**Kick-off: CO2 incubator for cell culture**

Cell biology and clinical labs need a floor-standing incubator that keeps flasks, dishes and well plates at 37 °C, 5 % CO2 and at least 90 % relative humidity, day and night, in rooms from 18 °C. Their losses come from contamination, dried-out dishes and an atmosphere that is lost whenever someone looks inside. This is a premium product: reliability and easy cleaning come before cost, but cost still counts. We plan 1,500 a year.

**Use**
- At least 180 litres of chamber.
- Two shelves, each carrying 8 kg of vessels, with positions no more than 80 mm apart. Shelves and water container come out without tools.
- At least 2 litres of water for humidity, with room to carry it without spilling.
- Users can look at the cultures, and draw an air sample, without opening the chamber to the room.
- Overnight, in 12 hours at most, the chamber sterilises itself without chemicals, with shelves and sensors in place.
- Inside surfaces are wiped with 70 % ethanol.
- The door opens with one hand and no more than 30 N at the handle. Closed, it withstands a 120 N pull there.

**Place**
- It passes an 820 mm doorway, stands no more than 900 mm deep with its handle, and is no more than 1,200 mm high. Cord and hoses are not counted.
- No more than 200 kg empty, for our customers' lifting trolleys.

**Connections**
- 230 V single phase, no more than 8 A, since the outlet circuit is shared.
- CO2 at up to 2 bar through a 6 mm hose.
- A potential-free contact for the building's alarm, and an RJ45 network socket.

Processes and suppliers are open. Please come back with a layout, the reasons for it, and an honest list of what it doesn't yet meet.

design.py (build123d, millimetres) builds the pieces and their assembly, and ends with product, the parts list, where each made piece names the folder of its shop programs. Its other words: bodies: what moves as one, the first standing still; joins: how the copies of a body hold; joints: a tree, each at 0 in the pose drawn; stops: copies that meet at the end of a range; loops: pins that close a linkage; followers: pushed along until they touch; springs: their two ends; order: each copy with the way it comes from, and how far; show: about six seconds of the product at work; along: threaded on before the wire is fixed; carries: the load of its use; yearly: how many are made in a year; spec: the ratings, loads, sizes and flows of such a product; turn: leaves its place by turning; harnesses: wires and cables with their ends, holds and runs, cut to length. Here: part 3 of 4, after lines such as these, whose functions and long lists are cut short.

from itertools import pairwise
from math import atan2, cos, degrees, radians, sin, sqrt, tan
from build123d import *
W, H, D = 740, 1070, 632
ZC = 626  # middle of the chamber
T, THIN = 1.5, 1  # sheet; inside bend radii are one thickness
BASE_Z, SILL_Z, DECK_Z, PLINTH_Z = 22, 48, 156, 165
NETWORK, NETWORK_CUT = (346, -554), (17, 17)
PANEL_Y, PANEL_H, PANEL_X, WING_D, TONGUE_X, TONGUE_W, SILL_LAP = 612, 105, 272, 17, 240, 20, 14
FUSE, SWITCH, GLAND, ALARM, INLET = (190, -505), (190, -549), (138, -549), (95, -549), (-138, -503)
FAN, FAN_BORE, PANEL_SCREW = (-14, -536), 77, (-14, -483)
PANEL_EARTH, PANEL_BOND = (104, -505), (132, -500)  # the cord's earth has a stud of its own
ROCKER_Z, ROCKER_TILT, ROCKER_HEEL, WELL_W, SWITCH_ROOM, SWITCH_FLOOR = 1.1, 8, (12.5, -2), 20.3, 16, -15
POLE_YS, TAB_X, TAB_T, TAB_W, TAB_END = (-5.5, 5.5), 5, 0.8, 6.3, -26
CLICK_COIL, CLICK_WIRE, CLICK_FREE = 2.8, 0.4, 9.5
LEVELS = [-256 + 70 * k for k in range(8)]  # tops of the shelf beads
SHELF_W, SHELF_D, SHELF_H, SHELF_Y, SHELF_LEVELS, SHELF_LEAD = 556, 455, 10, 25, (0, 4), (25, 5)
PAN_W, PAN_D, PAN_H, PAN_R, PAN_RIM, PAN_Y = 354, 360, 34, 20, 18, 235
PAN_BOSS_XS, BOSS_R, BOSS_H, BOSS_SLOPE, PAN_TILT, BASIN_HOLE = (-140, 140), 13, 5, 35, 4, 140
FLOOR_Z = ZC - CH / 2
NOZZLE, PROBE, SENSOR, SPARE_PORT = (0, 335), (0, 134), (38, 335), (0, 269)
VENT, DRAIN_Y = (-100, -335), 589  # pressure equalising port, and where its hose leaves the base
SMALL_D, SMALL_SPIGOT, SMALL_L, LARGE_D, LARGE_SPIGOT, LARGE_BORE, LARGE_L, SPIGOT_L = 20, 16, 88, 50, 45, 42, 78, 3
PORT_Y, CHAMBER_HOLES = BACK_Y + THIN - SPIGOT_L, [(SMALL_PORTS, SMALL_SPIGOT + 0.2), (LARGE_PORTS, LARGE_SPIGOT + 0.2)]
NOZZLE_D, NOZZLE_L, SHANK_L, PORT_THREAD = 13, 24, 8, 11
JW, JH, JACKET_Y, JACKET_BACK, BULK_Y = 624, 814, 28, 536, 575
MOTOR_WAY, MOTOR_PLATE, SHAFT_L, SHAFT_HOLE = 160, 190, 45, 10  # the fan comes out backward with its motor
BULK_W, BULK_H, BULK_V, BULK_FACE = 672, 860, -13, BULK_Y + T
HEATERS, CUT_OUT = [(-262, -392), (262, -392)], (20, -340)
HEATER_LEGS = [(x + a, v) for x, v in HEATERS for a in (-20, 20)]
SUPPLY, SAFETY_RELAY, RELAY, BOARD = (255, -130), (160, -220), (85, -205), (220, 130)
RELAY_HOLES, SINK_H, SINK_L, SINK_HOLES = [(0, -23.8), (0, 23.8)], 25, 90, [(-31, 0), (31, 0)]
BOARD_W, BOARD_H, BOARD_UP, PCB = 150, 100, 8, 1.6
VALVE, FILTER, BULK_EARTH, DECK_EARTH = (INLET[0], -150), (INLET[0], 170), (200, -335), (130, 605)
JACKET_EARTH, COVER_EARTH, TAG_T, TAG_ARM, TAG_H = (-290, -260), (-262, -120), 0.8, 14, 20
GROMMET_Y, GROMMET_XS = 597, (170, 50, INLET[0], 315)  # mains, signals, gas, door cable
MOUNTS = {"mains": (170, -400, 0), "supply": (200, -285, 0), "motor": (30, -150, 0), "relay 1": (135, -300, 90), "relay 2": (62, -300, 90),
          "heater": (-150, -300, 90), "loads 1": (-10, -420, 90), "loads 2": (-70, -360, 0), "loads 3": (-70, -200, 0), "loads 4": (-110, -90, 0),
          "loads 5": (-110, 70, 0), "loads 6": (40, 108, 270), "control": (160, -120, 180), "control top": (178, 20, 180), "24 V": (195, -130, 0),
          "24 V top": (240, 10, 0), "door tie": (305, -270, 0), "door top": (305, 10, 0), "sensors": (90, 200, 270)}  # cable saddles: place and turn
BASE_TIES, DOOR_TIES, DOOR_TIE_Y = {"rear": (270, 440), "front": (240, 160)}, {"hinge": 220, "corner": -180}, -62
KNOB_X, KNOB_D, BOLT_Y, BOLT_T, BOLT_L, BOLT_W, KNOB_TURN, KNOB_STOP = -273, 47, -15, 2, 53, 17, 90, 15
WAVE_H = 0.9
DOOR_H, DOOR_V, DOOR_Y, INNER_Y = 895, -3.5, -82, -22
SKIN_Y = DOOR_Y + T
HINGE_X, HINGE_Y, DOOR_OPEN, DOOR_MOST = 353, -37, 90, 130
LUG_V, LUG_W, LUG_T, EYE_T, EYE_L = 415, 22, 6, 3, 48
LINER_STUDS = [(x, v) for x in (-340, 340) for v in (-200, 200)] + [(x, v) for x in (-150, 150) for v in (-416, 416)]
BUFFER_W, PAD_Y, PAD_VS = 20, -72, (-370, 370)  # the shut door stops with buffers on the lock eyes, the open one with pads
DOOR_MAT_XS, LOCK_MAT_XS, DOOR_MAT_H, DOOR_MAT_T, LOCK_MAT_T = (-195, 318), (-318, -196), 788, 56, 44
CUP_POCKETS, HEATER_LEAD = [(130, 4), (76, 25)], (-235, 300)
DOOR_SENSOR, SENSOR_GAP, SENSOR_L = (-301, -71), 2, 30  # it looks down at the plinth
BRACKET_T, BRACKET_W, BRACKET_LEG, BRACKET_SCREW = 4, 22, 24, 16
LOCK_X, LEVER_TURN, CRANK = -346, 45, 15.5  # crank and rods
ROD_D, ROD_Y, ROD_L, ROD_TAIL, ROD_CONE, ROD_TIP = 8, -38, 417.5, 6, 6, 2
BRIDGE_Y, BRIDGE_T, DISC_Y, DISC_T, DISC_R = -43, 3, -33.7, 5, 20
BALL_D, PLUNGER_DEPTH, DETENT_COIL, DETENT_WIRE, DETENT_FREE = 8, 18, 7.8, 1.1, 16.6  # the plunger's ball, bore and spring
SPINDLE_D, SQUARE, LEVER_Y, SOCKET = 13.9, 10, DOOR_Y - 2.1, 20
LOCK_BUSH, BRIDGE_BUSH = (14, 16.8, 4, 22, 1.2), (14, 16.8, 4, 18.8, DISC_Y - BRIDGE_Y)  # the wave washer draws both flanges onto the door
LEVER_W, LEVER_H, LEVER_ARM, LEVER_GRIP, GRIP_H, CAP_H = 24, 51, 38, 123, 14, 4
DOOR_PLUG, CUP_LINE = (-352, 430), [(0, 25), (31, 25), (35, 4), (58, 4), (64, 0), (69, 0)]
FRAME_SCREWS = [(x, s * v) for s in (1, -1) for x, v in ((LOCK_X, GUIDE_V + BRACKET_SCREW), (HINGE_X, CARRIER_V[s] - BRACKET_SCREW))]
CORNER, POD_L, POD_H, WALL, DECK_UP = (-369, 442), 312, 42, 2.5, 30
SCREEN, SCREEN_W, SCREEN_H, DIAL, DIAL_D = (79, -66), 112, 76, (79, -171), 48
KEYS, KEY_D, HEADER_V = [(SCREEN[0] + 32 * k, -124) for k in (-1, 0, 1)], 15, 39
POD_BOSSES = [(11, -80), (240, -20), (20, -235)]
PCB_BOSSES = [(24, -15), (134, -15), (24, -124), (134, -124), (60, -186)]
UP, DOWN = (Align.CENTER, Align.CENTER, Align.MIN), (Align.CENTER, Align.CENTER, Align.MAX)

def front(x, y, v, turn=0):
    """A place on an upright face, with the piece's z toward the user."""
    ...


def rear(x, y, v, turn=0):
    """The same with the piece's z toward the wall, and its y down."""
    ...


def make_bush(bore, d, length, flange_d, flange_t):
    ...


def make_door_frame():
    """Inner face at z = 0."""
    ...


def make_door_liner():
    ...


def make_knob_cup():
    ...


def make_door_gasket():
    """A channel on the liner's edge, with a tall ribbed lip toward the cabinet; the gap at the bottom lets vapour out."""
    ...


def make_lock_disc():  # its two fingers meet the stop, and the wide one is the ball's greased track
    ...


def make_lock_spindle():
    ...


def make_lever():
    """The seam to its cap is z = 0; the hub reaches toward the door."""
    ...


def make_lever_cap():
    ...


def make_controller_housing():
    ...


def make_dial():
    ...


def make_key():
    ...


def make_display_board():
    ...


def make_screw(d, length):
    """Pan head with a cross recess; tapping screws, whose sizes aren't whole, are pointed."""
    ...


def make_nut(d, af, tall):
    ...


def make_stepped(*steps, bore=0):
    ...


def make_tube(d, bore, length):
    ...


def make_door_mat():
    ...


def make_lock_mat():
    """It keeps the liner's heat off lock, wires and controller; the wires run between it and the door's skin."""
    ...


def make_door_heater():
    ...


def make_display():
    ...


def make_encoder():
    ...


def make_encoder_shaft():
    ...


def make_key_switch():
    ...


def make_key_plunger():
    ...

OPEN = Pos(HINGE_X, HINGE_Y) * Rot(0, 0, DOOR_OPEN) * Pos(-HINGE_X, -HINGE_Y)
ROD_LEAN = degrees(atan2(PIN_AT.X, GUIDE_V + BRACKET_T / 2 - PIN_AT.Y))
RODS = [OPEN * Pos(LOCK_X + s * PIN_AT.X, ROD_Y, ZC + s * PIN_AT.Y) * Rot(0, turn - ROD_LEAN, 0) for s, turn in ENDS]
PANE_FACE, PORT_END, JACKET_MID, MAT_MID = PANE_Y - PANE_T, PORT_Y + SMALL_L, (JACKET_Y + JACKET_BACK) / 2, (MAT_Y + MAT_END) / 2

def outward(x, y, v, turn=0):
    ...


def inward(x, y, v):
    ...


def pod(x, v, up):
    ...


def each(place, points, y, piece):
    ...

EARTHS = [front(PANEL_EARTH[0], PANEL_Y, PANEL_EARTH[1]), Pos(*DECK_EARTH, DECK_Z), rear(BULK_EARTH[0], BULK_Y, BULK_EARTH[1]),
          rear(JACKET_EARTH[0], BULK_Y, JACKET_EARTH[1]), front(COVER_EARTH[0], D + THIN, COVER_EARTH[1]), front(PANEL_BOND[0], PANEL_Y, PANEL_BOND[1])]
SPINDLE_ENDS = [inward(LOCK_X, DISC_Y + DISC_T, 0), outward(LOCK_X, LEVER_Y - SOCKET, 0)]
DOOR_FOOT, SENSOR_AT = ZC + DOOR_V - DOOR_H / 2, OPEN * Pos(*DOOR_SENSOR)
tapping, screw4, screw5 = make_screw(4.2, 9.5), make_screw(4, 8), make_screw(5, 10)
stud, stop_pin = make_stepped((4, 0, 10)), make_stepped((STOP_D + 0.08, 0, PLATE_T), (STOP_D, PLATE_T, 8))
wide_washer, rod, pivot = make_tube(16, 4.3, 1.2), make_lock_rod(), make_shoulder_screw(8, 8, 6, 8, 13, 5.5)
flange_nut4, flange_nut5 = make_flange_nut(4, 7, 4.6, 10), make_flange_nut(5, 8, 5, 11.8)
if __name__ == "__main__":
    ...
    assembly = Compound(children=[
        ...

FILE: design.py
        SENSOR_AT * Pos(0, 0, PLINTH_Z + SENSOR_GAP) * make_stepped((8, 0, SENSOR_L)),  # Door sensor-1
        *[SENSOR_AT * Pos(0, 0, DOOR_FOOT + z) * make_nut(8, 13, 4) for z in (T, -4)],  # Sensor nut
        *[OPEN * Pos(W / 2 + 1, PAD_Y, ZC + v) * Box(2, 12, 60) for v in PAD_VS],  # Door pad
        inward(LOCK_X, BRIDGE_Y, 0) * make_bush(*BRIDGE_BUSH),  # Bridge bush-1
        outward(LOCK_X, DOOR_Y, 0) * make_bush(*LOCK_BUSH),  # Lock bush-1
        outward(LOCK_X, DOOR_Y - LOCK_BUSH[-1], 0) * make_tube(21, 14.2, WAVE_H),  # Lever spring washer-1
        outward(LOCK_X, DISC_Y, 0, 45) * make_lock_spindle(),  # Lock spindle-1
        outward(LOCK_X, DISC_Y, 0) * make_lock_disc(),  # Lock disc-1
        *[place * rod for place in RODS],  # Lock rod
        *[place * Pos(0, -ROD_D / 2) * Rot(-90, 0, 0) * make_stepped((4, 0, 14)) for place in RODS],  # Crank pin
        inward(LOCK_X, LEVER_Y - LEVER_H, 0) * make_lever(),  # Lever-1
        outward(LOCK_X, LEVER_Y - LEVER_H, 0) * make_lever_cap(),  # Lever cap-1
        *[place * wide_washer for place in SPINDLE_ENDS],  # Spindle washer
        *[place * Pos(0, 0, 1.2) * screw4 for place in SPINDLE_ENDS],  # Spindle screw
        inward(0, SKIN_Y, 0) * make_door_mat(),  # Door mat-1
        outward(0, INNER_Y, 0) * make_door_frame(),  # Door frame-1
        *each(inward, FRAME_SCREWS, INNER_Y, make_screw(4, 6)),  # Frame screw
        *each(inward, [DOOR_PLUG], INNER_Y, make_stepped((13, 0, 1), (9.9, -7, 0), (10.6, -2.5, -T))),  # Hole plug
        outward(0, INNER_Y + 2, 0) * make_door_liner(),  # Door liner-1
        outward(KNOB_X, INNER_Y + 1, 0) * make_knob_cup(),  # Knob cup-1
        outward(0, INNER_Y + 1, 0) * make_door_heater(),  # Door heater-1
        inward(0, INNER_Y + 1 - T - LOCK_MAT_T, 0) * make_lock_mat(),  # Lock mat-1
        inward(0, INNER_Y, 0) * make_door_gasket(),  # Door gasket-1
        *each(outward, LINER_STUDS, INNER_Y + 2, stud),  # Liner stud
        *[outward(LOCK_X, -EYE_L, s * LUG_V) * Box(BUFFER_W, BUFFER_W, -EYE_L - SKIN_Y - BRACKET_T, align=UP) for s in (1, -1)],  # Door buffer
        *[washer for y in (INNER_Y + 1, INNER_Y - T) for washer in each(outward, LINER_STUDS, y, make_tube(12, 4.3, 1))],  # Liner washer
        *each(outward, LINER_STUDS, INNER_Y - T - 1, flange_nut4),  # Liner nut
        pod(0, 0, 0) * make_controller_housing(),  # Controller housing-1
        *[pod(*p, -T) * Rot(180, 0, 0) * make_screw(4.8, 16) for p in POD_BOSSES],  # Housing screw
        pod(0, 0, DECK_UP - PCB) * make_display_board(),  # Display board-1
        *[pod(*p, DECK_UP - PCB) * Rot(180, 0, 0) * make_screw(2.9, 9.5) for p in PCB_BOSSES],  # Display screw
        pod(*SCREEN, DECK_UP) * make_display(),  # Display-1
        pod(*DIAL, DECK_UP) * make_encoder(),  # Encoder-1
        pod(*DIAL, DECK_UP) * make_encoder_shaft(),  # Encoder shaft-1
        pod(*DIAL, POD_H + 1.5) * make_dial(),  # Dial-1
        *[pod(*p, DECK_UP) * make_key_switch() for p in KEYS],  # Key switch
        *[pod(*p, DECK_UP) * make_key_plunger() for p in KEYS],  # Key plunger
        *[pod(*p, DECK_UP + 5) * make_key() for p in KEYS],  # Key
    ])


# ---------------------------------------------------------------- product
def made(material, finish, names):
    return {name: {"folder": name.lower().replace(" ", "_"), "material": material, "finish": finish} for name in names.split(", ")}


def standard(size, names, **more):
    return {name: {"bought": size, **more} for name in names.split(", ")}


def unit(name, material, finish, grams, *threads):
    return {"bought": name, "material": material, "finish": finish, "grams": grams, **({"threads": list(threads)} if threads else {})}


def thread(d, pitch, z0, z1, male=True, at=(0, 0)):
    return {"male": male, "d": d, "pitch": pitch, "from": [*at, z0], "to": [*at, z1]}


def copies(name, count, first=1):
    return [f"{name}-{k}" for k in range(first, first + count)]


def ones(names):
    return [f"{name}-1" for name in names.split(", ")]


def joined(kind, onto, *others):
    return [[other, onto, kind] for other in others]


def xyz(place):
    return [round(c, 3) for c in place.position]


def put(what, way=None, travel=60, **more):
    return {"put": ones(what) if isinstance(what, str) else what, **({"from": way, "travel": travel} if way else {}), **more}


def group(name, *steps):
    return {"group": name, "steps": list(steps)}


def hinge(name, on, place, axis, span=None, **more):
    return {"name": name, "type": "hinge", "on": on, "moves": name, "at": xyz(place), "axis": axis, **({"range": span} if span else {}), **more}


def slide(name, on, place, axis, span, **more):
    return {**hinge(name, on, place, axis, span, **more), "type": "slide"}


def coil(copy, seat, on, length, pushes):
    return {"copy": copy, "from": [on, xyz(seat)], "to": [pushes, xyz(seat * Pos(0, 0, length))]}


ABOVE, BELOW, FRONT, BACK, LEFT, RIGHT = [0, 0, 1], [0, 0, -1], [0, -1, 0], [0, 1, 0], [-1, 0, 0], [1, 0, 0]
STEEL, INOX, GREY = "galvanised steel DX51D", "stainless steel 304", "#d6d9d8 paint"
BOTH_OPEN = {"door": DOOR_MOST - DOOR_OPEN, "knob": KNOB_TURN, "glass": 90}
MOTOR, FAN_80 = "hot-air fan motor 230 V 30 W, shaded pole, long shaft, thermally protected", "cooling fan 80 x 80 x 25, 24 V 2 W"
PLUNGER = f"ball plunger M12 x 22, slot, steel, 30 to 55 N; its spring: 10 N/mm, free length {DETENT_FREE}"
ROCKER = f"mains rocker switch, 2-pole, 250 V 16 A, for a cut-out of 28.5 x 22, 5 N; its springs: 1.5 N/mm, free length {CLICK_FREE}"
ENCODER, TACT = "board encoder with 20 detents and a flatted 6 mm shaft", "tactile key switch 12 x 12 with a square head, 2.6 N"

PIECES = {
    **made(STEEL, GREY, "Base, Cross member, Left side, Right side, Deck, Roof, Front frame, Plinth, Sill, Panel lug, Cooling duct, Rail"),
    **made(STEEL, GREY, "Door shell, Door frame, Rod guide, Hinge bracket, Lock bridge, Motor hood"),
    **made(STEEL, "zinc steel", "Jacket bottom, Jacket top, Jacket back, Jacket front, Baffle, Air guide"),
    **made(STEEL, "zinc steel", "Bulkhead, Connection panel, Rear cover, Fan wheel, Motor plate, Motor cap"),
    **made(INOX, "stainless steel", "Chamber, Small port, Large port, Shelf, Water pan, Centre basin, Door liner, Knob cup, Nozzle"),
    **made(INOX, "stainless steel", "Lock eye, Hinge lug, Lower hinge lug, Hinge fork, Latch plate, Latch bolt, Lock disc"),
    **made(INOX, "bronze", "Probe clip"),  # the colour is heat tint, not a coat
    **made("aluminium 6063-T6", "aluminium", "Hinge leaf, Heat sink"),
    **made("spring steel", "steel", "Post spring"),
    **made("stainless steel 303", "stainless steel", "Lock spindle, Lock rod"),
    **made("silicone", "#e4e8e2 plastic", "Sampling plug, Riser"),
    **made("silicone", "#4a4a55 plastic", "Port plug"),
    **made("soda-lime glass", "clear", "Pane"),  # it is sent out to be toughened
    **made("PPS-GF40", "black plastic", "Knob, Keeper"),
    **made("PA6-GF30", "black plastic", "Lever, Lever cap"),
    **made("PC-ABS V0", "#c4262e plastic", "Controller housing"),
    **made("PC-ABS V0", "black plastic", "Dial, Key"),
    **made("PEEK", "#b9a98c plastic", "Latch bush"),
    **made("acetal (POM)", "black plastic", "Lock bush"),
    **made("brass C360", "brass", "Bridge bush"),
    **made("ceramic fibre board", "#e6e0cf plastic", "Side mat, Floor mat, Roof mat, Front mat, Rear mat, Motor mat, Door mat, Lock mat"),
    **made("FR4", "green plastic", "Control board, Display board"),
    **standard("TAPPING 4.2x9.5", "Bulkhead screw, Unit screw, Plate screw, Motor screw, Sensor screw, Panel screw, Cover screw, Hood screw"),

    **standard("ISO7045 M4x8", "Fork screw, Keeper screw, Blanking screw, Spindle screw, Relay screw", material=INOX),
    **{name: {"bought": size} for name, size in {
        "Lug screw": "ISO7045 M5x10", "Post screw": "ISO4762 M5x70", "Frame screw": "ISO7045 M4x6", "Board screw": "ISO7045 M3x6",
        "Supply screw": "TAPPING 2.9x9.5", "Cutout screw": "TAPPING 2.9x6.5", "Display screw": "TAPPING 2.9x9.5", "Housing screw": "TAPPING 4.8x16",
        "Fan screw": "TAPPING 4.8x13", "Clinch nut": "CLINCH M4", "Standoff": "STANDOFF M3x8", "Earth stud": "STUD M4x10",
        "Liner stud": "STUD M4x10", "Heater nut": "ISO4035 M14x1.5", "Retaining washer": "DIN6799 3.2"}.items()},
    "Earth nut": unit("serrated flange nut M4, class 8, zinc plated", "steel, class 8", "zinc steel", 1.5, thread(4, 0.7, 0, 4.6, False)),
    "Eye nut": unit("hexagon weld nut DIN 929 M5, A2", INOX, "stainless steel", 1.8, thread(5, 0.8, 0, 4, False)),
    "Plunger nut": unit("hexagon weld nut DIN 929 M12", "mild steel", "steel", 14, thread(12, 1.75, 0, 10, False)),
    "Plunger": unit(PLUNGER, "free-cutting steel 11SMnPb30", "blackened steel", 11, thread(12, 1.75, -22, 0)),
    "Plunger ball": unit(PLUNGER, "bearing steel 100Cr6", "steel", 2),
    "Plunger spring": unit(PLUNGER, "spring steel", "steel", 1.1),
    "Liner nut": unit("all-metal locking flange nut M4, A2", INOX, "stainless steel", 1.5, thread(4, 0.7, 0, 4.6, False)),
    "Liner washer": unit("PTFE washer 4.3 x 12 x 1", "PTFE", "white plastic", 0.2),
    "Door buffer": unit("square rubber cord 20 x 20, 80 Shore A, 28.5 long", "rubber EPDM", "black rubber", 14),
    "Door pad": unit("self-adhesive bumper strip 12 x 60 x 2, 70 Shore A", "rubber EPDM", "#d6d9d8 plastic", 1.7),
    "Fan gasket": unit("self-adhesive foam gasket for an 80 mm fan, 3 thick", "foam", "black rubber", 1),
    "Wheel nut": unit("serrated flange nut M5, A2", INOX, "stainless steel", 2.1, thread(5, 0.8, 0, 5, False)),
    "Pane pin": unit("grooved pin ISO 8740 3 x 10", "stainless steel 303", "stainless steel", 0.6),
    "Crank pin": unit("grooved pin ISO 8745 4 x 14", "free-cutting steel 11SMnPb30", "zinc steel", 1.4),
    "Hinge pin": unit("clevis pin 4 x 61, grooved for a retaining washer", "stainless steel 303", "stainless steel", 6.5),
    "Pane sleeve": unit("PTFE spacer sleeve 3.2 x 6.5 x 5", "PTFE", "white plastic", 0.3),
    "Earth tag": unit("earthing tag for M14, with an upright 6.3 tab", "mild steel", "nickel", 2.5),
    "Tie mount": unit("push-in cable tie saddle for a 4.8 hole", "pa66", "white plastic", 0.3),
    "Chamber gasket": unit("extruded silicone lip profile for a 1 mm edge, 60 Shore A, free height 11, 2560 long, its ends joined", "silicone",
                           "#e4e8e2 plastic", 400),
    "Door gasket": unit("extruded silicone oven door profile for a 1 mm edge, 60 Shore A, 2940 long", "silicone", "#e4e8e2 plastic", 315),
    "Chamber rest": unit("silicone edge profile for 1.5 sheet, 70 Shore A, 300 long", "silicone", "#e4e8e2 plastic", 8),
    **{f"{name} spring washer": {**unit(f"wave spring washer {size}", "stainless spring steel 301", "stainless steel", grams), "flexible": True}
       for name, size, grams in (("Knob", "6.2 x 10, free height 1.6, 40 N at 0.9", 0.1), ("Lever", "14.2 x 21, free height 2, 120 N at 0.9", 0.45))},
    **standard("ORING 36x3", "Sensor ring", material="silicone"),
    **standard("ORING 5.5x2.5", "Knob ring", material="rubber FKM"),
    "Weld nut": unit("hexagon weld nut DIN 929 M10", "mild steel", "steel", 10, thread(10, 1.5, 0, 8, False)),
    "Levelling foot": unit("adjustable foot M10 x 40 on a 40 mm disc, for 150 kg", "zinc steel", "black plastic", 34, thread(10, 1.5, 14, 54)),
    "Blind rivet": {**unit("blind rivet 4 x 8, steel, dome head", "mild steel", "zinc steel", 1.2), "set": True},
    "Deck grommet": unit("push-in rubber grommet, hole 20, bore 15", "rubber", "black rubber", 2),
    "Door grommet": unit("push-in rubber grommet, hole 10, bore 7.4", "rubber", "black rubber", 0.5),
    "Vent grommet": unit("push-in silicone grommet, hole 12, bore 8", "silicone", "black rubber", 0.7),
    "Heater": unit("tubular oven heating element 230 V 700 W, 8.5 x 2600, six legs, M14", INOX, "stainless steel", 720,
                   *[thread(14, 1.5, -15, 0, at=(x, 0)) for x in (-20, 20)]),
    "Thermal cutout": unit("bimetal thermal cut-out 250 V 10 A, opens at 220 C", "steatite ceramic", "white plastic", 8),
    "Spacer": unit("steatite spacer 16 x 5.5 x 60", "steatite ceramic", "white plastic", 28),
    "Post washer": unit("penny washer M5, 25 x 1.2, zinc steel", "zinc steel", "zinc steel", 4.4),
    "Post": unit("flanged weld standoff 10 x 37.5, tapped M5", INOX, "stainless steel", 21, thread(5, 0.8, 24, 37.5, False)),
    "Motor": unit(MOTOR, "electrical steel", "steel", 680),
    "Motor shaft": unit(MOTOR, "stainless steel 420", "steel", 45, thread(5, 0.8, -SHAFT_L - 9, -SHAFT_L - 0.9)),
    "Power supply": unit("caged power supply, 230 V to 24 V 4.5 A, with covered screw terminals", "aluminium", "aluminium", 340),
    "Safety relay": unit("power relay 250 V 25 A, open at rest, coil 24 V 1.9 W, with covered screw terminals", "PBT-GF30 V0", "black plastic", 90),
    "Relay": unit("zero-crossing solid state relay 230 V 25 A, input 3 to 32 V DC", "white plastic, potted", "white plastic", 103),
    "Gas valve": unit("solenoid valve 2/2 for CO2, 24 V 3 W, closed at rest, push-in 6 mm", INOX, "black plastic", 120),
    "Gas filter": unit("inline gas filter 0.2 um with a 0.35 mm restrictor, 2.7 L/min at 2 bar, push-in 6 mm", "PP", "white plastic", 25),
    "Gas elbow": unit("swivel push-in elbow M10 x 1, 6 mm tube, FKM seal", INOX, "stainless steel", 20, thread(10, 1, -8, 0)),
    "Vent elbow": unit("swivel push-in elbow M10 x 1, 8 mm tube, FKM seal", INOX, "stainless steel", 26, thread(10, 1, -8, 0)),
    "Gas inlet": unit("bulkhead push-in elbow M12 x 1, 6 mm tube", INOX, "black plastic", 24, thread(12, 1, -1.5, 12)),
    "Inlet nut": unit("knurled panel nut M12 x 1", "PA6", "black plastic", 4, thread(12, 1, 0, 10, False)),
    "Temperature probe": unit("temperature probe 2 x Pt1000, tip 4 x 26, neck 8 x 90, M10x1 with FKM seal, PTFE cable, 250 C", INOX, "stainless steel", 30,
                              thread(10, 1, -8, 0)),
    "Vent filter": unit("sintered stainless breather M10 x 1, 100 um, FKM seal", INOX, "stainless steel", 18, thread(10, 1, -8, 0)),
    "CO2 sensor": unit("infrared CO2 sensor 0 to 20 %, 24 V 1 W, 0 to 5 V out, sterilisable at 180 C", INOX, "white plastic", 240),
    "Cooling fan": unit(FAN_80, "pbt, glass-filled", "black plastic", 52),
    "Cooling rotor": unit(FAN_80, "pbt, glass-filled", "black plastic", 34),
    "Mains switch": unit(ROCKER, "pa66", "black plastic", 11),
    "Rocker": unit(ROCKER, "pa66", "black plastic", 4),
    "Rocker spring": unit(ROCKER, "spring steel", "steel", 0.08),
    "Rocker plunger": unit(ROCKER, "pom", "white plastic", 0.05),
    "Contact blade": unit(ROCKER, "copper", "copper", 0.3),
    "Fuse holder": unit("panel fuse holder with fuse 5 x 20, T10 A 250 V", "PBT-GF30 V0", "black plastic", 12, thread(12, 1, -10, 0)),
    "Alarm socket": unit("panel socket for the alarm contact, 3 poles, 24 V 1 A", "PBT-GF30", "black plastic", 6, thread(12, 1, -10, 0)),
    "Panel nut": unit("panel nut M12 x 1", "brass", "nickel", 2, thread(12, 1, 0, 3, False)),
    "Cable gland": unit("nylon cable gland M16 x 1.5 with strain relief", "pa6", "light grey plastic", 7, thread(16, 1.5, -8, 0)),
    "Gland nut": unit("locknut M16 x 1.5, nylon", "pa6", "light grey plastic", 1.3, thread(16, 1.5, 0, 5, False)),
    "Network socket": unit("snap-in RJ45 socket with serial device server, 5 V 0.6 W", "PBT-GF30", "nickel", 14),
    "Thrust washer": unit("PTFE washer 4.2 x 8 x 0.5", "PTFE", "white plastic", 0.04),
    "Stop pin": unit("self-clinching pin 5 x 8", "stainless steel 420", "stainless steel", 1.3),
    "Knob screw": unit("shoulder screw 6 x 10, M5, ISO 7379, A2, with a locking patch for 200 C", INOX, "stainless steel", 6, thread(5, 0.8, -9.5, 0)),
    "Knob insert": {"bought": "INSERT M5x8"},
    "Pivot screw": unit("shoulder screw 8 x 8, M6, A2, with a locking patch", INOX, "stainless steel", 9, thread(6, 1, -8, 0)),
    "Hinge bush": unit("flanged plain bush 8 x 10 x 5.5, flange 15, plastic", "filled pa6 with solid lubricant", "dark grey plastic", 0.4),
    "Spindle washer": unit("large or penny washer M4, 16 x 1.2, zinc steel", "zinc steel", "zinc steel", 1.8),
    "Door sensor": unit("inductive sensor M8 x 1 x 30, range 4 mm, 24 V, NPN, with lead", INOX, "stainless steel", 9, thread(8, 1, 0, SENSOR_L)),
    "Sensor nut": unit("sensor nut M8 x 1", "brass", "nickel", 3, thread(8, 1, 0, 4, False)),
    "Door heater": unit("self-adhesive silicone heating mat 24 V 60 W for 200 C, with Pt1000, thermostat and thermal fuse", "silicone", "#b5482a plastic", 860),
    "Hole plug": unit("snap-in blanking plug for a 10 mm hole", "pa66", "light grey plastic", 0.5),
    "Display": unit("colour TFT display module 5 inch, SPI, 5 V 1 W, on a pin header", "glass", "#e8eef4 plastic", 110),
    "Encoder": unit(ENCODER, "zinc steel", "zinc steel", 4.5),
    "Encoder shaft": unit(ENCODER, "aluminium", "aluminium", 1),
    "Key switch": unit(TACT, "pa6", "black plastic", 0.85),
    "Key plunger": unit(TACT, "pom", "grey plastic", 0.12),
}
PIECES["Nozzle"]["threads"] = [thread(10, 1, -SHANK_L, -2)]
PIECES["Small port"]["threads"] = [thread(10, 1, z, z + PORT_THREAD, False) for z in (0, SMALL_L - PORT_THREAD)]

# Welds in sheet are spot welds where it laps and TIG seams where it butts, in plastic ultrasonic; glue is silicone adhesive, and thread locker on screws.
JOINS = [
    *joined("weld", "Base-1", *ones("Left side, Right side, Sill"), "Cross member-2"),
    *joined("weld", "Cross member-1", *ones("Plinth, Left side, Right side")),
    *[[f"Weld nut-{k + 1}", f"Cross member-{k % 2 + 1}", "weld"] for k in range(4)],
    *joined("weld", "Left side-1", *ones("Deck, Roof, Front frame, Plinth, Rail")),
    *joined("weld", "Right side-1", *ones("Deck, Roof, Front frame, Plinth"), "Rail-2"),
    *joined("weld", "Deck-1", *ones("Cooling duct, Panel lug")),
    *joined("weld", "Jacket back-1", *ones("Jacket bottom, Jacket top, Baffle")), ["Jacket front-1", "Jacket top-1", "weld"],
    *joined("weld", "Jacket bottom-1", *ones("Jacket top, Jacket front"), *copies("Air guide", 2)), ["Motor cap-1", "Motor plate-1", "weld"],
    ["Plunger nut-1", "Lock bridge-1", "weld"], ["Plunger-1", "Plunger nut-1", "glue"],
    *[[f"{a}-{k}", f"{b}-{k}", kind] for a, b, kind in (("Eye nut", "Lock eye", "weld"), ("Retaining washer", "Hinge pin", "snap"),
                                                        ("Door buffer", "Rod guide", "glue")) for k in (1, 2)],
    *joined("weld", "Chamber-1", *copies("Post", 4), *copies("Small port", 3), *copies("Large port", 2), *copies("Probe clip", 4)),
    *joined("weld", "Door shell-1", *copies("Rod guide", 2), *copies("Hinge bracket", 2), "Lock bridge-1"),
    ["Centre basin-1", "Water pan-1", "weld"], ["Knob cup-1", "Door liner-1", "weld"], ["Lever cap-1", "Lever-1", "weld"],
    *joined("press", "Right side-1", *copies("Clinch nut", 4)), *joined("press", "Left side-1", *copies("Clinch nut", 4, 5)),
    *joined("press", "Bulkhead-1", *copies("Standoff", 4)), *joined("press", "Door liner-1", *copies("Liner stud", 8)),
    *[[stud, sheet, "press"] for stud, sheet in zip(copies("Earth stud", 6), ones("Connection panel, Deck, Bulkhead, Bulkhead, Rear cover, Connection panel"))],
    ["Stop pin-1", "Latch plate-1", "press"], ["Dial-1", "Encoder shaft-1", "press"], ["Knob-1", "Knob insert-1", "overmould"],
    ["Chamber rest-1", "Front frame-1", "clamp"],
    *[[f"{a}-{k}", f"{b}-{k}", "press"] for a, b in (("Hinge bush", "Hinge bracket"), ("Crank pin", "Lock rod"), ("Pane pin", "Hinge leaf")) for k in (1, 2)],
    *[[f"Key-{k}", f"Key plunger-{k}", "press"] for k in (1, 2, 3)], ["Port plug-1", "Large port-2", "press"],
    ["Sensor ring-1", "CO2 sensor-1", "press"],  # it is stretched into its groove
    ["Mains switch-1", "Connection panel-1", "snap"], ["Network socket-1", "Right side-1", "snap"], ["Hole plug-1", "Door frame-1", "snap"],
    *joined("snap", "Deck-1", *copies("Deck grommet", 4)), ["Door grommet-1", "Plinth-1", "snap"], ["Door grommet-2", "Door shell-1", "snap"],
    *joined("snap", "Bulkhead-1", *copies("Tie mount", len(MOUNTS))), ["Vent grommet-1", "Deck-1", "snap"], ["Vent grommet-2", "Base-1", "snap"],
    *joined("glue", "Pane-1", *copies("Hinge leaf", 2), "Latch plate-1"),  # the plate lies on a thin adhesive film
    *joined("glue", "Door heater-1", *ones("Door liner, Lock mat")), *joined("glue", "Door shell-1", "Door mat-1", *copies("Door pad", 2)),
    *joined("glue", "Lock spindle-1", *copies("Spindle screw", 2)), ["Fan gasket-1", "Cooling duct-1", "glue"],
    *joined("glue", "Jacket front-1", *copies("Front mat", 4)), *joined("glue", "Deck-1", *ones("Riser, Floor mat, Side mat"), "Side mat-3"),
    ["Side mat-2", "Side mat-1", "glue"], ["Side mat-4", "Side mat-3", "glue"],
    *[[*ones(pair), "glue"] for pair in ("Roof mat, Roof", "Rear mat, Jacket back", "Motor mat, Motor cap")],
    *joined("solder", "Display board-1", *ones("Display, Encoder"), *copies("Key switch", 3)),
]

# Clinch parts are pressed in before their sheet is welded, and earth nuts go on after their rings
ORDER = [
    # housing
    put("Base"), put(["Cross member-2"], ABOVE), put(["Weld nut-2", "Weld nut-4", "Sill-1"], ABOVE), put("Left side, Right side", ABOVE),
    group("plinth", put("Plinth"), put("Cross member", BACK), put(["Weld nut-1", "Weld nut-3"], ABOVE, 30)), put(["@plinth"], FRONT),
    group("deck", put("Deck"), put(ones("Cooling duct, Panel lug") + ["Earth stud-2"], BELOW, 200)), put(["@deck"], ABOVE, 1100),
    put(copies("Clinch nut", 8), BACK, 20), put(copies("Rail", 2), ABOVE, 900), put("Front frame", ABOVE, 950), put("Roof", ABOVE),
    put(copies("Blind rivet", 2), FRONT), put(copies("Levelling foot", 4), BELOW),
    *[group(f"eye {k}", put([f"Lock eye-{k}"]), put([f"Eye nut-{k}"], BACK)) for k in (1, 2)],
    *[put([f"@eye {k}"], path=[[0, 70, 0], [120, 0, 0], [0, 700, 0]]) for k in (1, 2)],
    put("Hinge lug, Lower hinge lug", path=[[0, 70, 0], [-120, 0, 0], [0, 700, 0]]), put(copies("Lug screw", 6), FRONT), put("Chamber rest", ABOVE, 20),
    put(copies("Deck grommet", 4) + copies("Vent grommet", 2) + ["Door grommet-1"], ABOVE, 20), put("Fan gasket", path=[[0, 5, 0], [0, 0, 10], [0, 100, 0]]),
    # insulation, jacket and bulkhead go in from behind
    *[put([f"Side mat-{k}"], path=[[x, 0, 0], [0, 0, z], [0, 700, 0]]) for k, (x, z) in enumerate(((60, 30), (60, -30), (-60, 30), (-60, -30)), 1)],
    *[put(mat, path=[[0, 0, up], [0, 700, 0]]) for mat, up in (("Floor mat", 100), ("Roof mat", -40))],
    group("jacket", put("Jacket back"), put("Baffle", FRONT), put("Jacket bottom", BELOW, 450), put(copies("Air guide", 2), FRONT, 600),
          put("Jacket top", ABOVE, 450), put("Jacket front", FRONT),
          *[put([f"Heater-{k}"], path=[[0, -38, 0], [s * 100, 0, 100], [0, -600, 0]]) for k, s in ((1, 1), (2, -1))],
          put("Earth tag", BACK), put(copies("Heater nut", 4) + ["Thermal cutout-1"], BACK), put(copies("Cutout screw", 2), BACK),
          *[put([mat], FRONT) for mat in copies("Front mat", 4)]),
    put(["@jacket"], BACK, 700), put("Riser", path=[[0, 0, 120], [0, -400, 0]]), put("Rear mat", BACK, 150),
    group("bulkhead", put("Bulkhead"), put(copies("Standoff", 4) + copies("Earth stud", 2, 3), FRONT),
          put("Power supply, Gas valve, Gas filter, Control board, Safety relay, Heat sink", BACK),
          put(copies("Unit screw", 8) + copies("Supply screw", 2) + copies("Board screw", 4) + copies("Tie mount", len(MOUNTS)), BACK, 80),
          put("Relay", BACK), put(copies("Relay screw", 2), BACK)),
    put(["@bulkhead"], BACK, 150), put(copies("Bulkhead screw", 6) + copies("Earth nut", 2, 3), BACK, 80), put(["Earth nut-2"], ABOVE, 20),
    # chamber
    group("chamber", put("Chamber"), put(copies("Post", 4) + copies("Small port", 3) + copies("Large port", 2), BACK), put(copies("Probe clip", 4), FRONT, 550),
          put("Chamber gasket", FRONT)),
    put(["@chamber"], FRONT, 700), *[put(copies(name, 4), BACK, 120) for name in ("Spacer", "Post spring", "Post washer", "Post screw")],
    put("Gas elbow, Vent elbow", BACK, 180),
    group("sensor", put("CO2 sensor"), put("Sensor ring", FRONT)), put(["@sensor"], BACK, 180), put(copies("Sensor screw", 2), BACK, 80),
    put("Nozzle, Port plug, Temperature probe, Vent filter", FRONT, 650),
    group("fan", put("Motor plate"), put("Motor cap", FRONT), put("Motor mat", RIGHT, 200), put("Motor, Motor shaft", BACK, 80),
          put(copies("Motor screw", 2), BACK, 80), put("Fan wheel", FRONT), put("Wheel nut", FRONT)),
    put(["@fan"], BACK, 150), put(copies("Plate screw", 4), BACK, 80),
    group("pan", put("Water pan"), put("Centre basin", ABOVE)), put(["@pan"], path=[[0, 0, 2 * BOSS_H], [0, -550, 0]]), put(copies("Shelf", 2), FRONT, 550),
    # the glass door gets its hinges on the bench
    group("knob", put("Knob insert"), put("Knob", FRONT), put("Latch bolt", BACK)),
    group("glass", put("Latch plate"), put("Stop pin", BACK), put("Pane", BACK), put(copies("Pane sleeve", 2), BACK), put(copies("Hinge leaf", 2), RIGHT),
          put(copies("Pane pin", 2), BACK), put("Sampling plug", FRONT),
          put("Knob ring", BACK), put("Latch bush", BACK), put(["@knob"], FRONT), put("Knob spring washer", BACK), put("Knob screw", BACK),
          put(copies("Hinge fork", 2), RIGHT), put(copies("Thrust washer", 2), RIGHT), put(copies("Hinge pin", 2), ABOVE, 70),
          put(copies("Retaining washer", 2), FRONT, 20)),
    put(["@glass"], FRONT), put(copies("Fork screw", 4) + copies("Blanking screw", 2), FRONT), put("Keeper", LEFT), put(copies("Keeper screw", 2), FRONT),
    # outer door
    group("board", put("Display board"), put("Display", RIGHT), put("Encoder, Encoder shaft", RIGHT),
          *[put([f"Key switch-{k}", f"Key plunger-{k}"], RIGHT) for k in (1, 2, 3)], put(copies("Key", 3), RIGHT)),
    group("controller", put("Controller housing"), put(["@board"], LEFT), put(copies("Display screw", 5), LEFT), put("Dial", RIGHT)),
    *[group(f"rod {k}", put([f"Lock rod-{k}"]), put([f"Crank pin-{k}"], LEFT)) for k in (1, 2)],
    group("lever", put("Lever"), put("Lock spindle", LEFT), put(["Spindle washer-2"], RIGHT), put(["Spindle screw-2"], RIGHT), put("Lever cap", RIGHT),
          put("Lever spring washer", LEFT, 80)),
    group("bridge", put("Lock bridge"), put("Plunger nut", RIGHT)),
    group("door", put("Door shell"), put(copies("Rod guide", 2) + copies("Hinge bracket", 2), LEFT, 80), put(["@bridge"], LEFT, 80),
          *[put([f"Hinge bush-{k}"], path=[[0, 0, 8 * s], [-60, 0, 0]]) for k, s in ((1, 1), (2, -1))], put(["Door grommet-2"], BELOW, 20),
          put("Lock bush", RIGHT), put("Bridge bush", LEFT), put("Plunger, Plunger spring, Plunger ball", LEFT), put("Door sensor", BELOW),
          put("Sensor nut", ABOVE, 30), put(["Sensor nut-2"], BELOW), put(copies("Door pad", 2), BACK), put(copies("Door buffer", 2), LEFT, 80),
          put(["@controller"], RIGHT), put(copies("Housing screw", 3), LEFT, 80), put(["@lever"], RIGHT, 80),
          *[put([f"@rod {k}"], path=[[0, 28 * s * tan(radians(ROD_LEAN)), -28 * s], [-60, 0, 0]]) for k, s in ((1, 1), (2, -1))],
          put("Lock disc", LEFT), put("Spindle washer", LEFT), put("Spindle screw", LEFT), put("Door mat", LEFT, 80)),
    put(["@door"], FRONT, 100), put(["Pivot screw-1"], path=[[0, 0, -36], [-40, 0, 0]]), put(["Pivot screw-2"], path=[[0, 0, 36], [-40, 0, 0]]),
    group("liner", put("Door liner"), put("Knob cup", RIGHT), put(copies("Liner stud", 8), LEFT), put("Door heater", RIGHT),
          put("Door gasket", LEFT), put(copies("Liner washer", 8), RIGHT), put("Door frame", RIGHT), put(copies("Liner washer", 8, 9), RIGHT),
          put(copies("Liner nut", 8) + ["Lock mat-1"], RIGHT), put("Hole plug", LEFT)),
    put(["@liner"], LEFT, 60), put(copies("Frame screw", 4), LEFT),
    # back
    put("Network socket", BACK),
    group("panel", put("Connection panel"), put(ones("Earth stud, Fuse holder, Alarm socket, Cable gland") + ["Earth stud-6"], BACK),
          put(ones("Mains switch, Rocker") + copies("Rocker spring", 2) + copies("Rocker plunger", 2) + copies("Contact blade", 2), BACK),
          put(copies("Panel nut", 2) + ones("Gland nut, Gas inlet, Earth nut") + ["Earth nut-6"], FRONT), put("Cooling fan, Cooling rotor", FRONT),
          put(copies("Fan screw", 4) + ["Inlet nut-1"], BACK)),
    put(["@panel"], path=[[0, 0, 2.7], [0, 100, 0]]), put("Panel screw", BACK),
    group("cover", put("Rear cover"), put(["Earth stud-5"], BACK), put(["Earth nut-5"], FRONT)),
    put(["@cover"], BACK), put(copies("Cover screw", 20) + ["Motor hood-1"], BACK), put(copies("Hood screw", 4), BACK),
]


def end(copy, by, place, out, **more):
    return {"on": copy, "by": by, "at": xyz(place), "out": out, **more}


def socket(board, ref, **more):
    return {"board": f"{board} board-1", "ref": ref, **more}


def bulk(place, up, dx=0, dv=0):
    return rear(place[0] + dx, BULK_FACE + up, place[1] + dv)


def ties(names):
    ways = {0: ABOVE, 90: LEFT, 180: BELOW, 270: RIGHT}
    return {name: {"tie": f"Tie mount-{k}", "at": xyz(bulk((x, v), 8)), "along": ways[turn]}
            for k, (name, (x, v, turn)) in enumerate(MOUNTS.items(), 1) if name in names.split(", ")}


def tape(x, v):
    return {"by": "tape", "on": "Door shell-1", "at": xyz(outward(x, SKIN_Y + 3, v)), "along": ABOVE}


def through(grommet, dx=0):
    return [[GROMMET_XS[grommet] + dx, GROMMET_Y, DECK_Z + dz] for dz in (-10, 12)]


def covered(cover, *via):
    return {"via": list(via), "cover": cover}


def wires(size, *lines):
    """Each line: net, from, to, colour, amps."""
    return [[net, a, b, f"{size} {colour}", float(amps)] for net, a, b, colour, amps in map(str.split, lines)]


def hose(name, a, b, length):
    """The ports beside the hoses reach 160 C in the hot cycle."""
    return {"name": name, "after": "Frame screw-1", "ends": {"a": a, "b": b}, "runs": [["a", length, "b"]],
            "cables": [{"kind": "PTFE hose 6x4", "d": 6, "from": "a", "to": "b"}]}


def switch_tabs(dx):
    return end("Mains switch-1", "spade 6.3", rear(SWITCH[0] + dx, PANEL_Y + TAB_END, SWITCH[1]), FRONT, row=BELOW, pitch=2 * POLE_YS[1])


def relay_screws(s):
    """s is 1 for the control side and -1 for the load side."""
    return {name: end(copy, "ferrule", bulk(place, up, dv=reach * s), [0, 0, s], row=LEFT, pitch=28)
            for name, copy, place, up, reach in (("safety", "Safety relay-1", SAFETY_RELAY, 14, 17), ("heat", "Relay-1", RELAY, SINK_H + 14, 30))}


def gas_port(copy, place, s):
    return end(copy, "fitting", rear(place[0], GROMMET_Y, place[1] + 35 * s), [0, 0, s])


MAINS, HOT, DOOR_WAY = "1 mm2 silicone", "1 mm2 PTFE", -280
HARNESSES = [
    {"name": "Mains cord", "after": "Inlet nut-1",  # it goes on to its plug
     "ends": {"wall": {"by": "open", "at": [GLAND[0], D + 70, 30], "out": FRONT},
              "strip": {"by": "strip", "at": xyz(rear(GLAND[0], PANEL_Y - 22, GLAND[1])), "along": FRONT},
              "fuse": end("Fuse holder-1", "solder", rear(FUSE[0], PANEL_Y - 34, FUSE[1]), FRONT, row=RIGHT, pitch=8), "switch": switch_tabs(-TAB_X),
              "earth": end("Earth stud-1", "ring M4", EARTHS[0] * Pos(0, 0, T), BELOW, row=FRONT)},
     "holds": {"gland": {"by": "Cable gland-1", "at": xyz(rear(GLAND[0], PANEL_Y + 7, GLAND[1])), "along": FRONT}},
     "runs": [["wall", 101, "gland", 29, "strip"], covered("sleeve", "strip", 120, [160, 545, 110], "fuse"),
              covered("sleeve", "strip", 100, [158, 548, 77], "switch"),
              ["strip", 170, [PANEL_EARTH[0], 540, 70], "earth"]],
     "cables": [{"kind": "3x1 mains cord H05VV-F", "d": 7.4, "from": "wall", "to": "strip",
                 "cores": [["L", "1", "1", "brown", 6.7], ["N", "2", "2", "blue", 6.7], ["PE", "3", "3", "green-yellow", 0]]}],
     "wires": wires("1 mm2", "L strip.1 fuse.1 brown 6.7", "N strip.2 switch.2 blue 6.7", "PE strip.3 earth.1 green-yellow 0",
                    "L-fused fuse.2 switch.1 brown 6.7")},
    {"name": "Mains", "after": "Frame screw-1",
     "ends": {"switch": switch_tabs(TAB_X), "panel": end("Earth stud-6", "ring M4", EARTHS[5] * Pos(0, 0, T), RIGHT, row=FRONT),
              "deck": end("Earth stud-2", "ring M4", EARTHS[1] * Pos(0, 0, T), FRONT, row=ABOVE),
              "bulkhead": end("Earth stud-3", "ring M4", EARTHS[2] * Pos(0, 0, T), BELOW, row=BACK),
              "psu": end("Power supply-1", "ferrule", bulk(SUPPLY, 11, 19, -62.5), BELOW, row=LEFT, pitch=9.5), **relay_screws(-1),
              "cutout": end("Thermal cutout-1", "spade 6.3", rear(CUT_OUT[0], JACKET_BACK + 22, CUT_OUT[1]), BACK, row=LEFT, pitch=10),
              **{f"heater{k}": end(f"Heater-{k}", "spade 6.3", rear(x, JACKET_BACK + 35.5, v), BACK, row=RIGHT, pitch=40)
                 for k, (x, v) in enumerate(HEATERS, 1)},
              "fan": end("Motor-1", "lead", bulk((18, -44), 36), RIGHT, row=BELOW, pitch=4)},
     "holds": ties("mains, supply, motor, relay 1, relay 2, heater"),
     "runs": [["switch", 215, [205, 545, 100], [172, 585, 135], *through(0, 2), "mains", 125, "relay 1", 80, "relay 2", 220, "heater", 175, "heater1"],
              ["panel", 140, *through(0, -3), "mains"], ["deck", 115, "mains", 70, "bulkhead"],
              ["heater2", 120, "mains", 160, "supply", 135, "psu"],
              ["relay 1", 80, "safety"], ["heat", 85, "relay 2", 70, "cutout"], ["relay 2", 180, "motor", 140, "fan"]],
     "wires": wires(MAINS, "L1 switch.1 safety.1 brown 6.7", "L1 safety.1 psu.1 brown 0.7", "L1 psu.1 fan.1 brown 0.2", "L2 safety.2 heat.1 black 6.1",
                    "N1 switch.2 psu.2 blue 0.7", "N1 psu.2 fan.2 blue 0.2", "PE panel.1 deck.1 green-yellow 0", "PE deck.1 bulkhead.1 green-yellow 0",
                    "PE bulkhead.1 psu.3 green-yellow 0")
     + wires(HOT, "L3 heat.2 cutout.1 black 6.1", "L4 cutout.2 heater2.1 black 3.1", "L4 cutout.2 heater1.1 black 3.1", "N1 switch.2 heater2.2 blue 6.1",
             "N1 heater2.2 heater1.2 blue 3.1")},
    {"name": "Jacket earth", "after": "Frame screw-1",
     "ends": {"stud": end("Earth stud-4", "ring M4", EARTHS[3] * Pos(0, 0, T), BELOW, row=BACK),
              "tag": end("Earth tag-1", "spade 6.3", rear(HEATER_LEGS[0][0] - TAG_ARM, JACKET_BACK + TAG_H, HEATER_LEGS[0][1]), BACK, row=ABOVE)},
     "runs": [["stud", 135, "tag"]], "wires": wires(HOT, "PE stud.1 tag.1 green-yellow 0")},
    {"name": "Cover earth", "after": "Frame screw-1",  # the door needs none: it carries only 24 V
     "ends": {"stud": end("Earth stud-4", "ring M4", EARTHS[3] * Pos(0, 0, T + 1), ABOVE, row=BACK),
              "cover": end("Earth stud-5", "ring M4", EARTHS[4] * Pos(0, 0, THIN), RIGHT, row=FRONT)},
     "runs": [["stud", 220, "cover"]], "wires": wires(MAINS, "PE stud.1 cover.1 green-yellow 0")},
    {"name": "24 V", "after": "Frame screw-1",
     "ends": {"psu": end("Power supply-1", "ferrule", bulk(SUPPLY, 11, -24, -62.5), BELOW, row=RIGHT, pitch=9.5), "board": socket("Control", "J1")},
     "holds": ties("24 V, 24 V top"), "runs": [["psu", 135, xyz(bulk((208, -218), 8)), "24 V", 165, "24 V top", 100, "board"]],
     "wires": wires("0.75 mm2", "VIN psu.1 board.1 red 3", "GND psu.2 board.2 black 3")},
    {"name": "Relay control", "after": "Frame screw-1",
     "ends": {"board": socket("Control", "J5"), **relay_screws(1)}, "holds": ties("control top, control"),
     "runs": [["board", 85, "control top", 150, "control", 85, "safety"], ["control", 110, "heat"]],
     "wires": wires("AWG24", "+24V board.1 safety.1 red 0.1", "+24V safety.1 heat.1 red 0.01", "HEAT board.2 heat.2 white 0.01",
                    "SAFE board.3 safety.2 grey 0.08")},
    {"name": "Sensors", "after": "Frame screw-1",
     "ends": {"board": socket("Control", "J3", fitted_in_place=True),
              "probe": end("Temperature probe-1", "lead", rear(PROBE[0], PORT_END + 10, PROBE[1]), BACK, row=ABOVE, pitch=1.4),
              "co2": end("CO2 sensor-1", "M8 3", bulk(SENSOR, 14, 18), RIGHT)},
     "holds": ties("sensors"), "runs": [["probe", 135, "sensors", 95, "board"], ["co2", 165, "sensors"]],
     "wires": wires("AWG24 PTFE", "PT1 board.1 probe.1 red 0", "GND board.2 probe.2 white 0", "PT2 board.3 probe.3 yellow 0", "GND board.4 probe.4 grey 0",
                    "+24V board.5 co2.1 brown 0.05", "GND board.6 co2.2 blue 0.05", "CO2 board.7 co2.3 black 0")},
    {"name": "Loads", "after": "Frame screw-1",
     "ends": {"board": socket("Control", "J4"), "valve": end("Gas valve-1", "lead", bulk(VALVE, 42, 12), RIGHT, row=ABOVE, pitch=3),
              "fan": end("Cooling fan-1", "spade 2.8", rear(FAN[0] + 40, GROMMET_Y, FAN[1]), RIGHT, row=BACK, pitch=6),
              "alarm": end("Alarm socket-1", "solder", rear(ALARM[0], PANEL_Y - 16, ALARM[1] + 3), FRONT, row=RIGHT, pitch=4)},
     "holds": ties("loads 1, loads 2, loads 3, loads 4, loads 5, loads 6"),
     "runs": [["fan", 170, *through(1, -2), "loads 1", 100, "loads 2", 170, xyz(bulk((-70, -300), 16)), "loads 3", 105, "valve"],
              covered("ties", "loads 3", 125, "loads 4", 165, "loads 5", 180, "loads 6", 135, "board"),
              ["alarm", 220, [78, 570, 105], *through(1, 2), "loads 1"]],
     "wires": wires("AWG24", "+24V board.1 valve.1 red 0.13", "VALVE board.2 valve.2 white 0.13", "+24V board.3 fan.1 red 0.1", "FAN board.4 fan.2 black 0.1",
                    "ALARM_NC board.6 alarm.1 yellow 1", "ALARM_COM board.7 alarm.2 grey 1", "ALARM_NO board.8 alarm.3 violet 1")},
    {"name": "Door and network", "after": "Pivot screw-2",
     "ends": {"board": socket("Control", "J2"), "serial": socket("Control", "J6"), "door": socket("Display", "J1", fitted_in_place=True),
              "net": end("Network socket-1", "JST PH 4", rear(NETWORK[0], D - 32, NETWORK[1]), FRONT, row=RIGHT)},
     "holds": {**ties("door tie, door top"),
               **{name: {"tie": "Base-1", "at": [*place, BASE_Z + 4.5], "along": BACK} for name, place in BASE_TIES.items()},
               **{name: {"tie": "Door shell-1", "at": xyz(outward(x, DOOR_TIE_Y, DOOR_V - DOOR_H / 2 + 4.5)), "along": BACK} for name, x in DOOR_TIES.items()},
               "low": tape(DOOR_WAY, -300), "middle": tape(DOOR_WAY, 0), "high": tape(DOOR_WAY, 250)},
     "runs": [covered("braid", "door", 150, "high", 255, "middle", 305, "low", 205, "corner", 408, xyz(outward(20, DOOR_TIE_Y, -420)), "hinge", 535,
                      *[[HINGE_X, HINGE_Y, PLINTH_Z + dz] for dz in (18, -12)], [300, -40, 90], [260, 60, 65], "front", 285, "rear", 430,
                      [305, 575, 110], *through(3, -2), "door tie", 290, "door top", 110, "board"),
              covered("ties", "net", 335, [330, 565, 100], *through(3, 3), "door tie"), ["door top", 135, "serial"]],
     "wires": wires("AWG22 flex", "+24V board.1 door.1 red 1.3", "+24V board.2 door.2 red 1.3", "DOWN board.3 door.3 white 0", "UP board.4 door.4 grey 0",
                    "GND board.5 door.5 black 1.3", "GND board.6 door.6 black 1.3")
     + wires("AWG24", "+5V serial.1 net.1 red 0.12", "GND serial.2 net.2 black 0.12", "NET_TX serial.3 net.3 white 0", "NET_RX serial.4 net.4 grey 0")},
    {"name": "Door units", "after": "Pivot screw-2",
     "ends": {"heat": socket("Display", "J2"), "sense": socket("Display", "J3"),
              "mat": end("Door heater-1", "lead", outward(HEATER_LEAD[0], INNER_Y + 1 - T, HEATER_LEAD[1]), RIGHT, row=ABOVE, pitch=2.5),
              "sensor": end("Door sensor-1", "lead", SENSOR_AT * Pos(0, 0, PLINTH_Z + SENSOR_GAP + SENSOR_L), ABOVE, row=BACK, pitch=1.4)},
     "holds": {name: tape(DOOR_SENSOR[0], v) for name, v in (("low", -300), ("middle", 0), ("high", 270))},
     "runs": [["sensor", 135, "low", 305, "middle", 275, "high", 125, "sense"], ["mat", 150, "high"], ["high", 135, "heat"]],
     "wires": wires("AWG22 silicone", "DOOR heat.1 mat.1 white 2.5", "+24V heat.2 mat.2 white 2.5")
     + wires("AWG26 PTFE", "DOOR_PT heat.3 mat.3 red 0", "GND heat.4 mat.4 grey 0")
     + wires("AWG26", "+24V sense.1 sensor.1 brown 0.01", "GND sense.2 sensor.2 blue 0.01", "SENSE sense.3 sensor.3 black 0")},
    {"name": "Vent hose", "after": "Frame screw-1",  # it falls all the way, and lets vapour and drops out under the base
     "ends": {"a": end("Vent elbow-1", "fitting", rear(VENT[0], GROMMET_Y, VENT[1] - 16), BELOW),
              "b": {"by": "open", "at": [VENT[0], DRAIN_Y, BASE_Z / 2], "out": ABOVE}},
     "holds": {"deck": {"by": "Vent grommet-1", "at": [VENT[0], GROMMET_Y, DECK_Z + T / 2], "along": BELOW}},
     "runs": [["a", 120, "deck", 148, "b"]], "cables": [{"kind": "PTFE hose 8x6", "d": 8, "from": "a", "to": "b"}]},
    hose("Inlet hose", end("Gas inlet-1", "fitting", rear(INLET[0], GROMMET_Y, INLET[1] + 16), ABOVE), gas_port("Gas valve-1", VALVE, -1), 308),
    hose("Valve hose", gas_port("Gas valve-1", VALVE, 1), gas_port("Gas filter-1", FILTER, -1), 256),
    hose("Chamber hose", gas_port("Gas filter-1", FILTER, 1), end("Gas elbow-1", "fitting", rear(NOZZLE[0] - 16, GROMMET_Y, NOZZLE[1]), LEFT), 205),
]


def act(name, joint, span, grip, place, by, *curve):
    return {"act": name, "joint": joint, "from": span[0], "to": span[1], "grip": grip, "at": xyz(place), "hold": "Base-1", "by": by,
            "curve": [list(point) for point in curve], "source": "worked"}


GRIP = Vector(LOCK_X + LEVER_ARM, 0) + Vector(LEVER_GRIP - 30, 0).rotate(Axis.Z, -LEVER_TURN)
HAND = outward(GRIP.X, LEVER_Y - LEVER_H + GRIP_H / 2, GRIP.Y)
PAN_GRIP = Pos(60, PAN_Y - PAN_D / 2 - PAN_RIM / 2, FLOOR_Z + PAN_H)
SPEC = {
    "size": [None, None, H], "grams": 132000, "volts": 230, "watts": 1500, "ip": 20,  # the mass holds with rock wool
    "wetted": ones("Chamber, Water pan, Centre basin, Pane, Chamber gasket, Nozzle, Port plug, Sampling plug, Latch bush, Knob screw, "
                   "Knob spring washer, Knob ring, Sensor ring, CO2 sensor, Temperature probe, Vent filter")
    + copies("Shelf", 2) + copies("Small port", 3) + copies("Large port", 2) + copies("Probe clip", 4),
    # the door heater's figure is for culture; in the hot cycle it is off, and the liner warms it to about 150 C
    "meets": ["water", "ethanol"], "range_c": [18, 180], "hot": {"Heater-1": 380, "Heater-2": 380, "Door heater-1": 45},
    "flows": [{"of": "CO2", "bar": 2, "in": xyz(rear(NOZZLE[0] - 14, GROMMET_Y, NOZZLE[1])),
               "out": xyz(front(NOZZLE[0], PORT_Y - NOZZLE_L + 2, NOZZLE[1])), "bore": 1}],
    "loads": [*[{"in": copy, "bar": 0.001} for copy in ones("Chamber, Door liner")],  # the chamber is vented
              {"joint": "lever", "newtons": 150}, {"joint": "knob", "newton_metres": 3}],

    "acts": [
        act("mains switch", "rocker", (0, 2 * ROCKER_TILT), "Rocker-1", rear(SWITCH[0] + 9, PANEL_Y + 5, SWITCH[1]),
            copies("Rocker spring", 2) + [[f"Rocker plunger-{k}", f"Contact blade-{k}"] for k in (1, 2)], (0, 5), (6, 4), (10, -1), (16, -1.5)),
        act("unlock the door", "lever", (LEVER_TURN, 0), "Lever-1", HAND,
            ["Plunger spring-1", ["Plunger ball-1", "Lock disc-1"], ["Lever spring washer-1", "Lock bush-1"],
             *[[f"Lock rod-{k}", f"Lock eye-{k}"] for k in (1, 2)], ["Door gasket-1", "Left side-1"]],
            (45, 19), (44, 16), (37, 8), (30, 7.5), (23, 3), (0, 3)),
        act("door", "door", (-DOOR_OPEN, DOOR_MOST - DOOR_OPEN), "Lever-1", HAND, [["Hinge bush-2", "Pivot screw-2"], "the gasket's cling"],
            (-90, 0), (-89, 12), (-85, 2), (40, 2)),
        act("unlatch the glass door", "knob", (0, KNOB_TURN), "Knob-1", front(KNOB_X, BOLT_Y - 22, 0),
            [["Knob spring washer-1", "Latch bush-1"], ["Latch bolt-1", "Latch plate-1"], ["Knob ring-1", "Knob screw-1"], ["Latch bolt-1", "Keeper-1"]],
            (0, 450), (8, 450), (25, 200), (90, 200)),
        act("swing the glass door", "glass", (0, 90), "Knob-1", front(KNOB_X, BOLT_Y - 22, 0), [["Hinge pin-1", "Hinge leaf-1"], "the gasket's cling"], (0, 0),
            (1, 6), (4, 1), (90, 1)),
        act("drawer", "shelf 2", (0, 220), "Shelf-2", front(0, SHELF_Y, LEVELS[SHELF_LEVELS[1]] + SHELF_H / 2), [["Shelf-2", "Chamber-1"]], (0, 7),
            (5, 5), (220, 5)),
        act("lift the water pan off its bosses", "pan.turn", (0, PAN_TILT), "Water pan-1", PAN_GRIP, ["its weight"], (0, 8), (PAN_TILT, 8)),
        act("draw out the water pan", "pan.slide", (0, 300), "Water pan-1", PAN_GRIP, [["Water pan-1", "Chamber-1"]], (0, 7), (5, 5), (300, 5)),
        act("key press", "key 1", (0, 0.3), "Key-1", pod(*KEYS[0], POD_H + 1.5), ["the switch's own dome"], (0, 0.5), (0.15, 2.6), (0.25, 1.5), (0.3, 3)),
        act("knob detent", "dial", (0, 18), "Dial-1", pod(*DIAL, POD_H + 7), ["the encoder's own detent"], (0, 0), (5, 15), (13, -8), (18, 0)),
    ],
}

product = {
    "name": "CO2 incubator, 210 L",
    "yearly": 1500,
    "pieces": PIECES,
    "bodies": {
        "cabinet": ["Base-1"],
        "door": ones("Door shell, Lock bridge, Door sensor, Lock bush, Bridge bush, Door frame, Hole plug, Door liner, Knob cup, Door heater, "
                     "Door gasket, Door mat, Lock mat, Plunger, Plunger spring, Plunger nut, Controller housing, Display board, Display, Encoder")
        + ["Door grommet-2"]
        + [c for name, n in (("Rod guide", 2), ("Hinge bracket", 2), ("Hinge bush", 2), ("Frame screw", 4), ("Liner stud", 8), ("Liner washer", 16),
                             ("Liner nut", 8), ("Door buffer", 2), ("Door pad", 2), ("Sensor nut", 2), ("Housing screw", 3), ("Display screw", 5),
                             ("Key switch", 3)) for c in copies(name, n)],
        "lever": ones("Lever, Lever cap, Lock spindle, Lock disc, Lever spring washer") + copies("Spindle washer", 2) + copies("Spindle screw", 2),
        **{f"rod {k}": [f"Lock rod-{k}", f"Crank pin-{k}"] for k in (1, 2)},
        "glass": ones("Pane, Sampling plug, Latch plate, Stop pin, Latch bush, Knob ring") + copies("Hinge leaf", 2) + copies("Pane pin", 2)
        + copies("Pane sleeve", 2),
        "detent": ["Plunger ball-1"],
        "knob": ones("Knob, Knob insert, Knob screw, Knob spring washer, Latch bolt"),
        **{f"shelf {k}": [f"Shelf-{k}"] for k in (1, 2)},
        "pan": ones("Water pan, Centre basin"),
        "jacket fan": ones("Motor shaft, Fan wheel, Wheel nut"),
        "cooling fan": ["Cooling rotor-1"],
        "dial": ones("Dial, Encoder shaft"),
        **{f"key {k}": [f"Key-{k}", f"Key plunger-{k}"] for k in (1, 2, 3)},
        "rocker": ["Rocker-1"] + copies("Rocker spring", 2),
        **{f"{body} {k}": [f"{name}-{k}"] for body, name in (("pusher", "Rocker plunger"), ("blade", "Contact blade")) for k in (1, 2)},
    },
    "joins": JOINS,
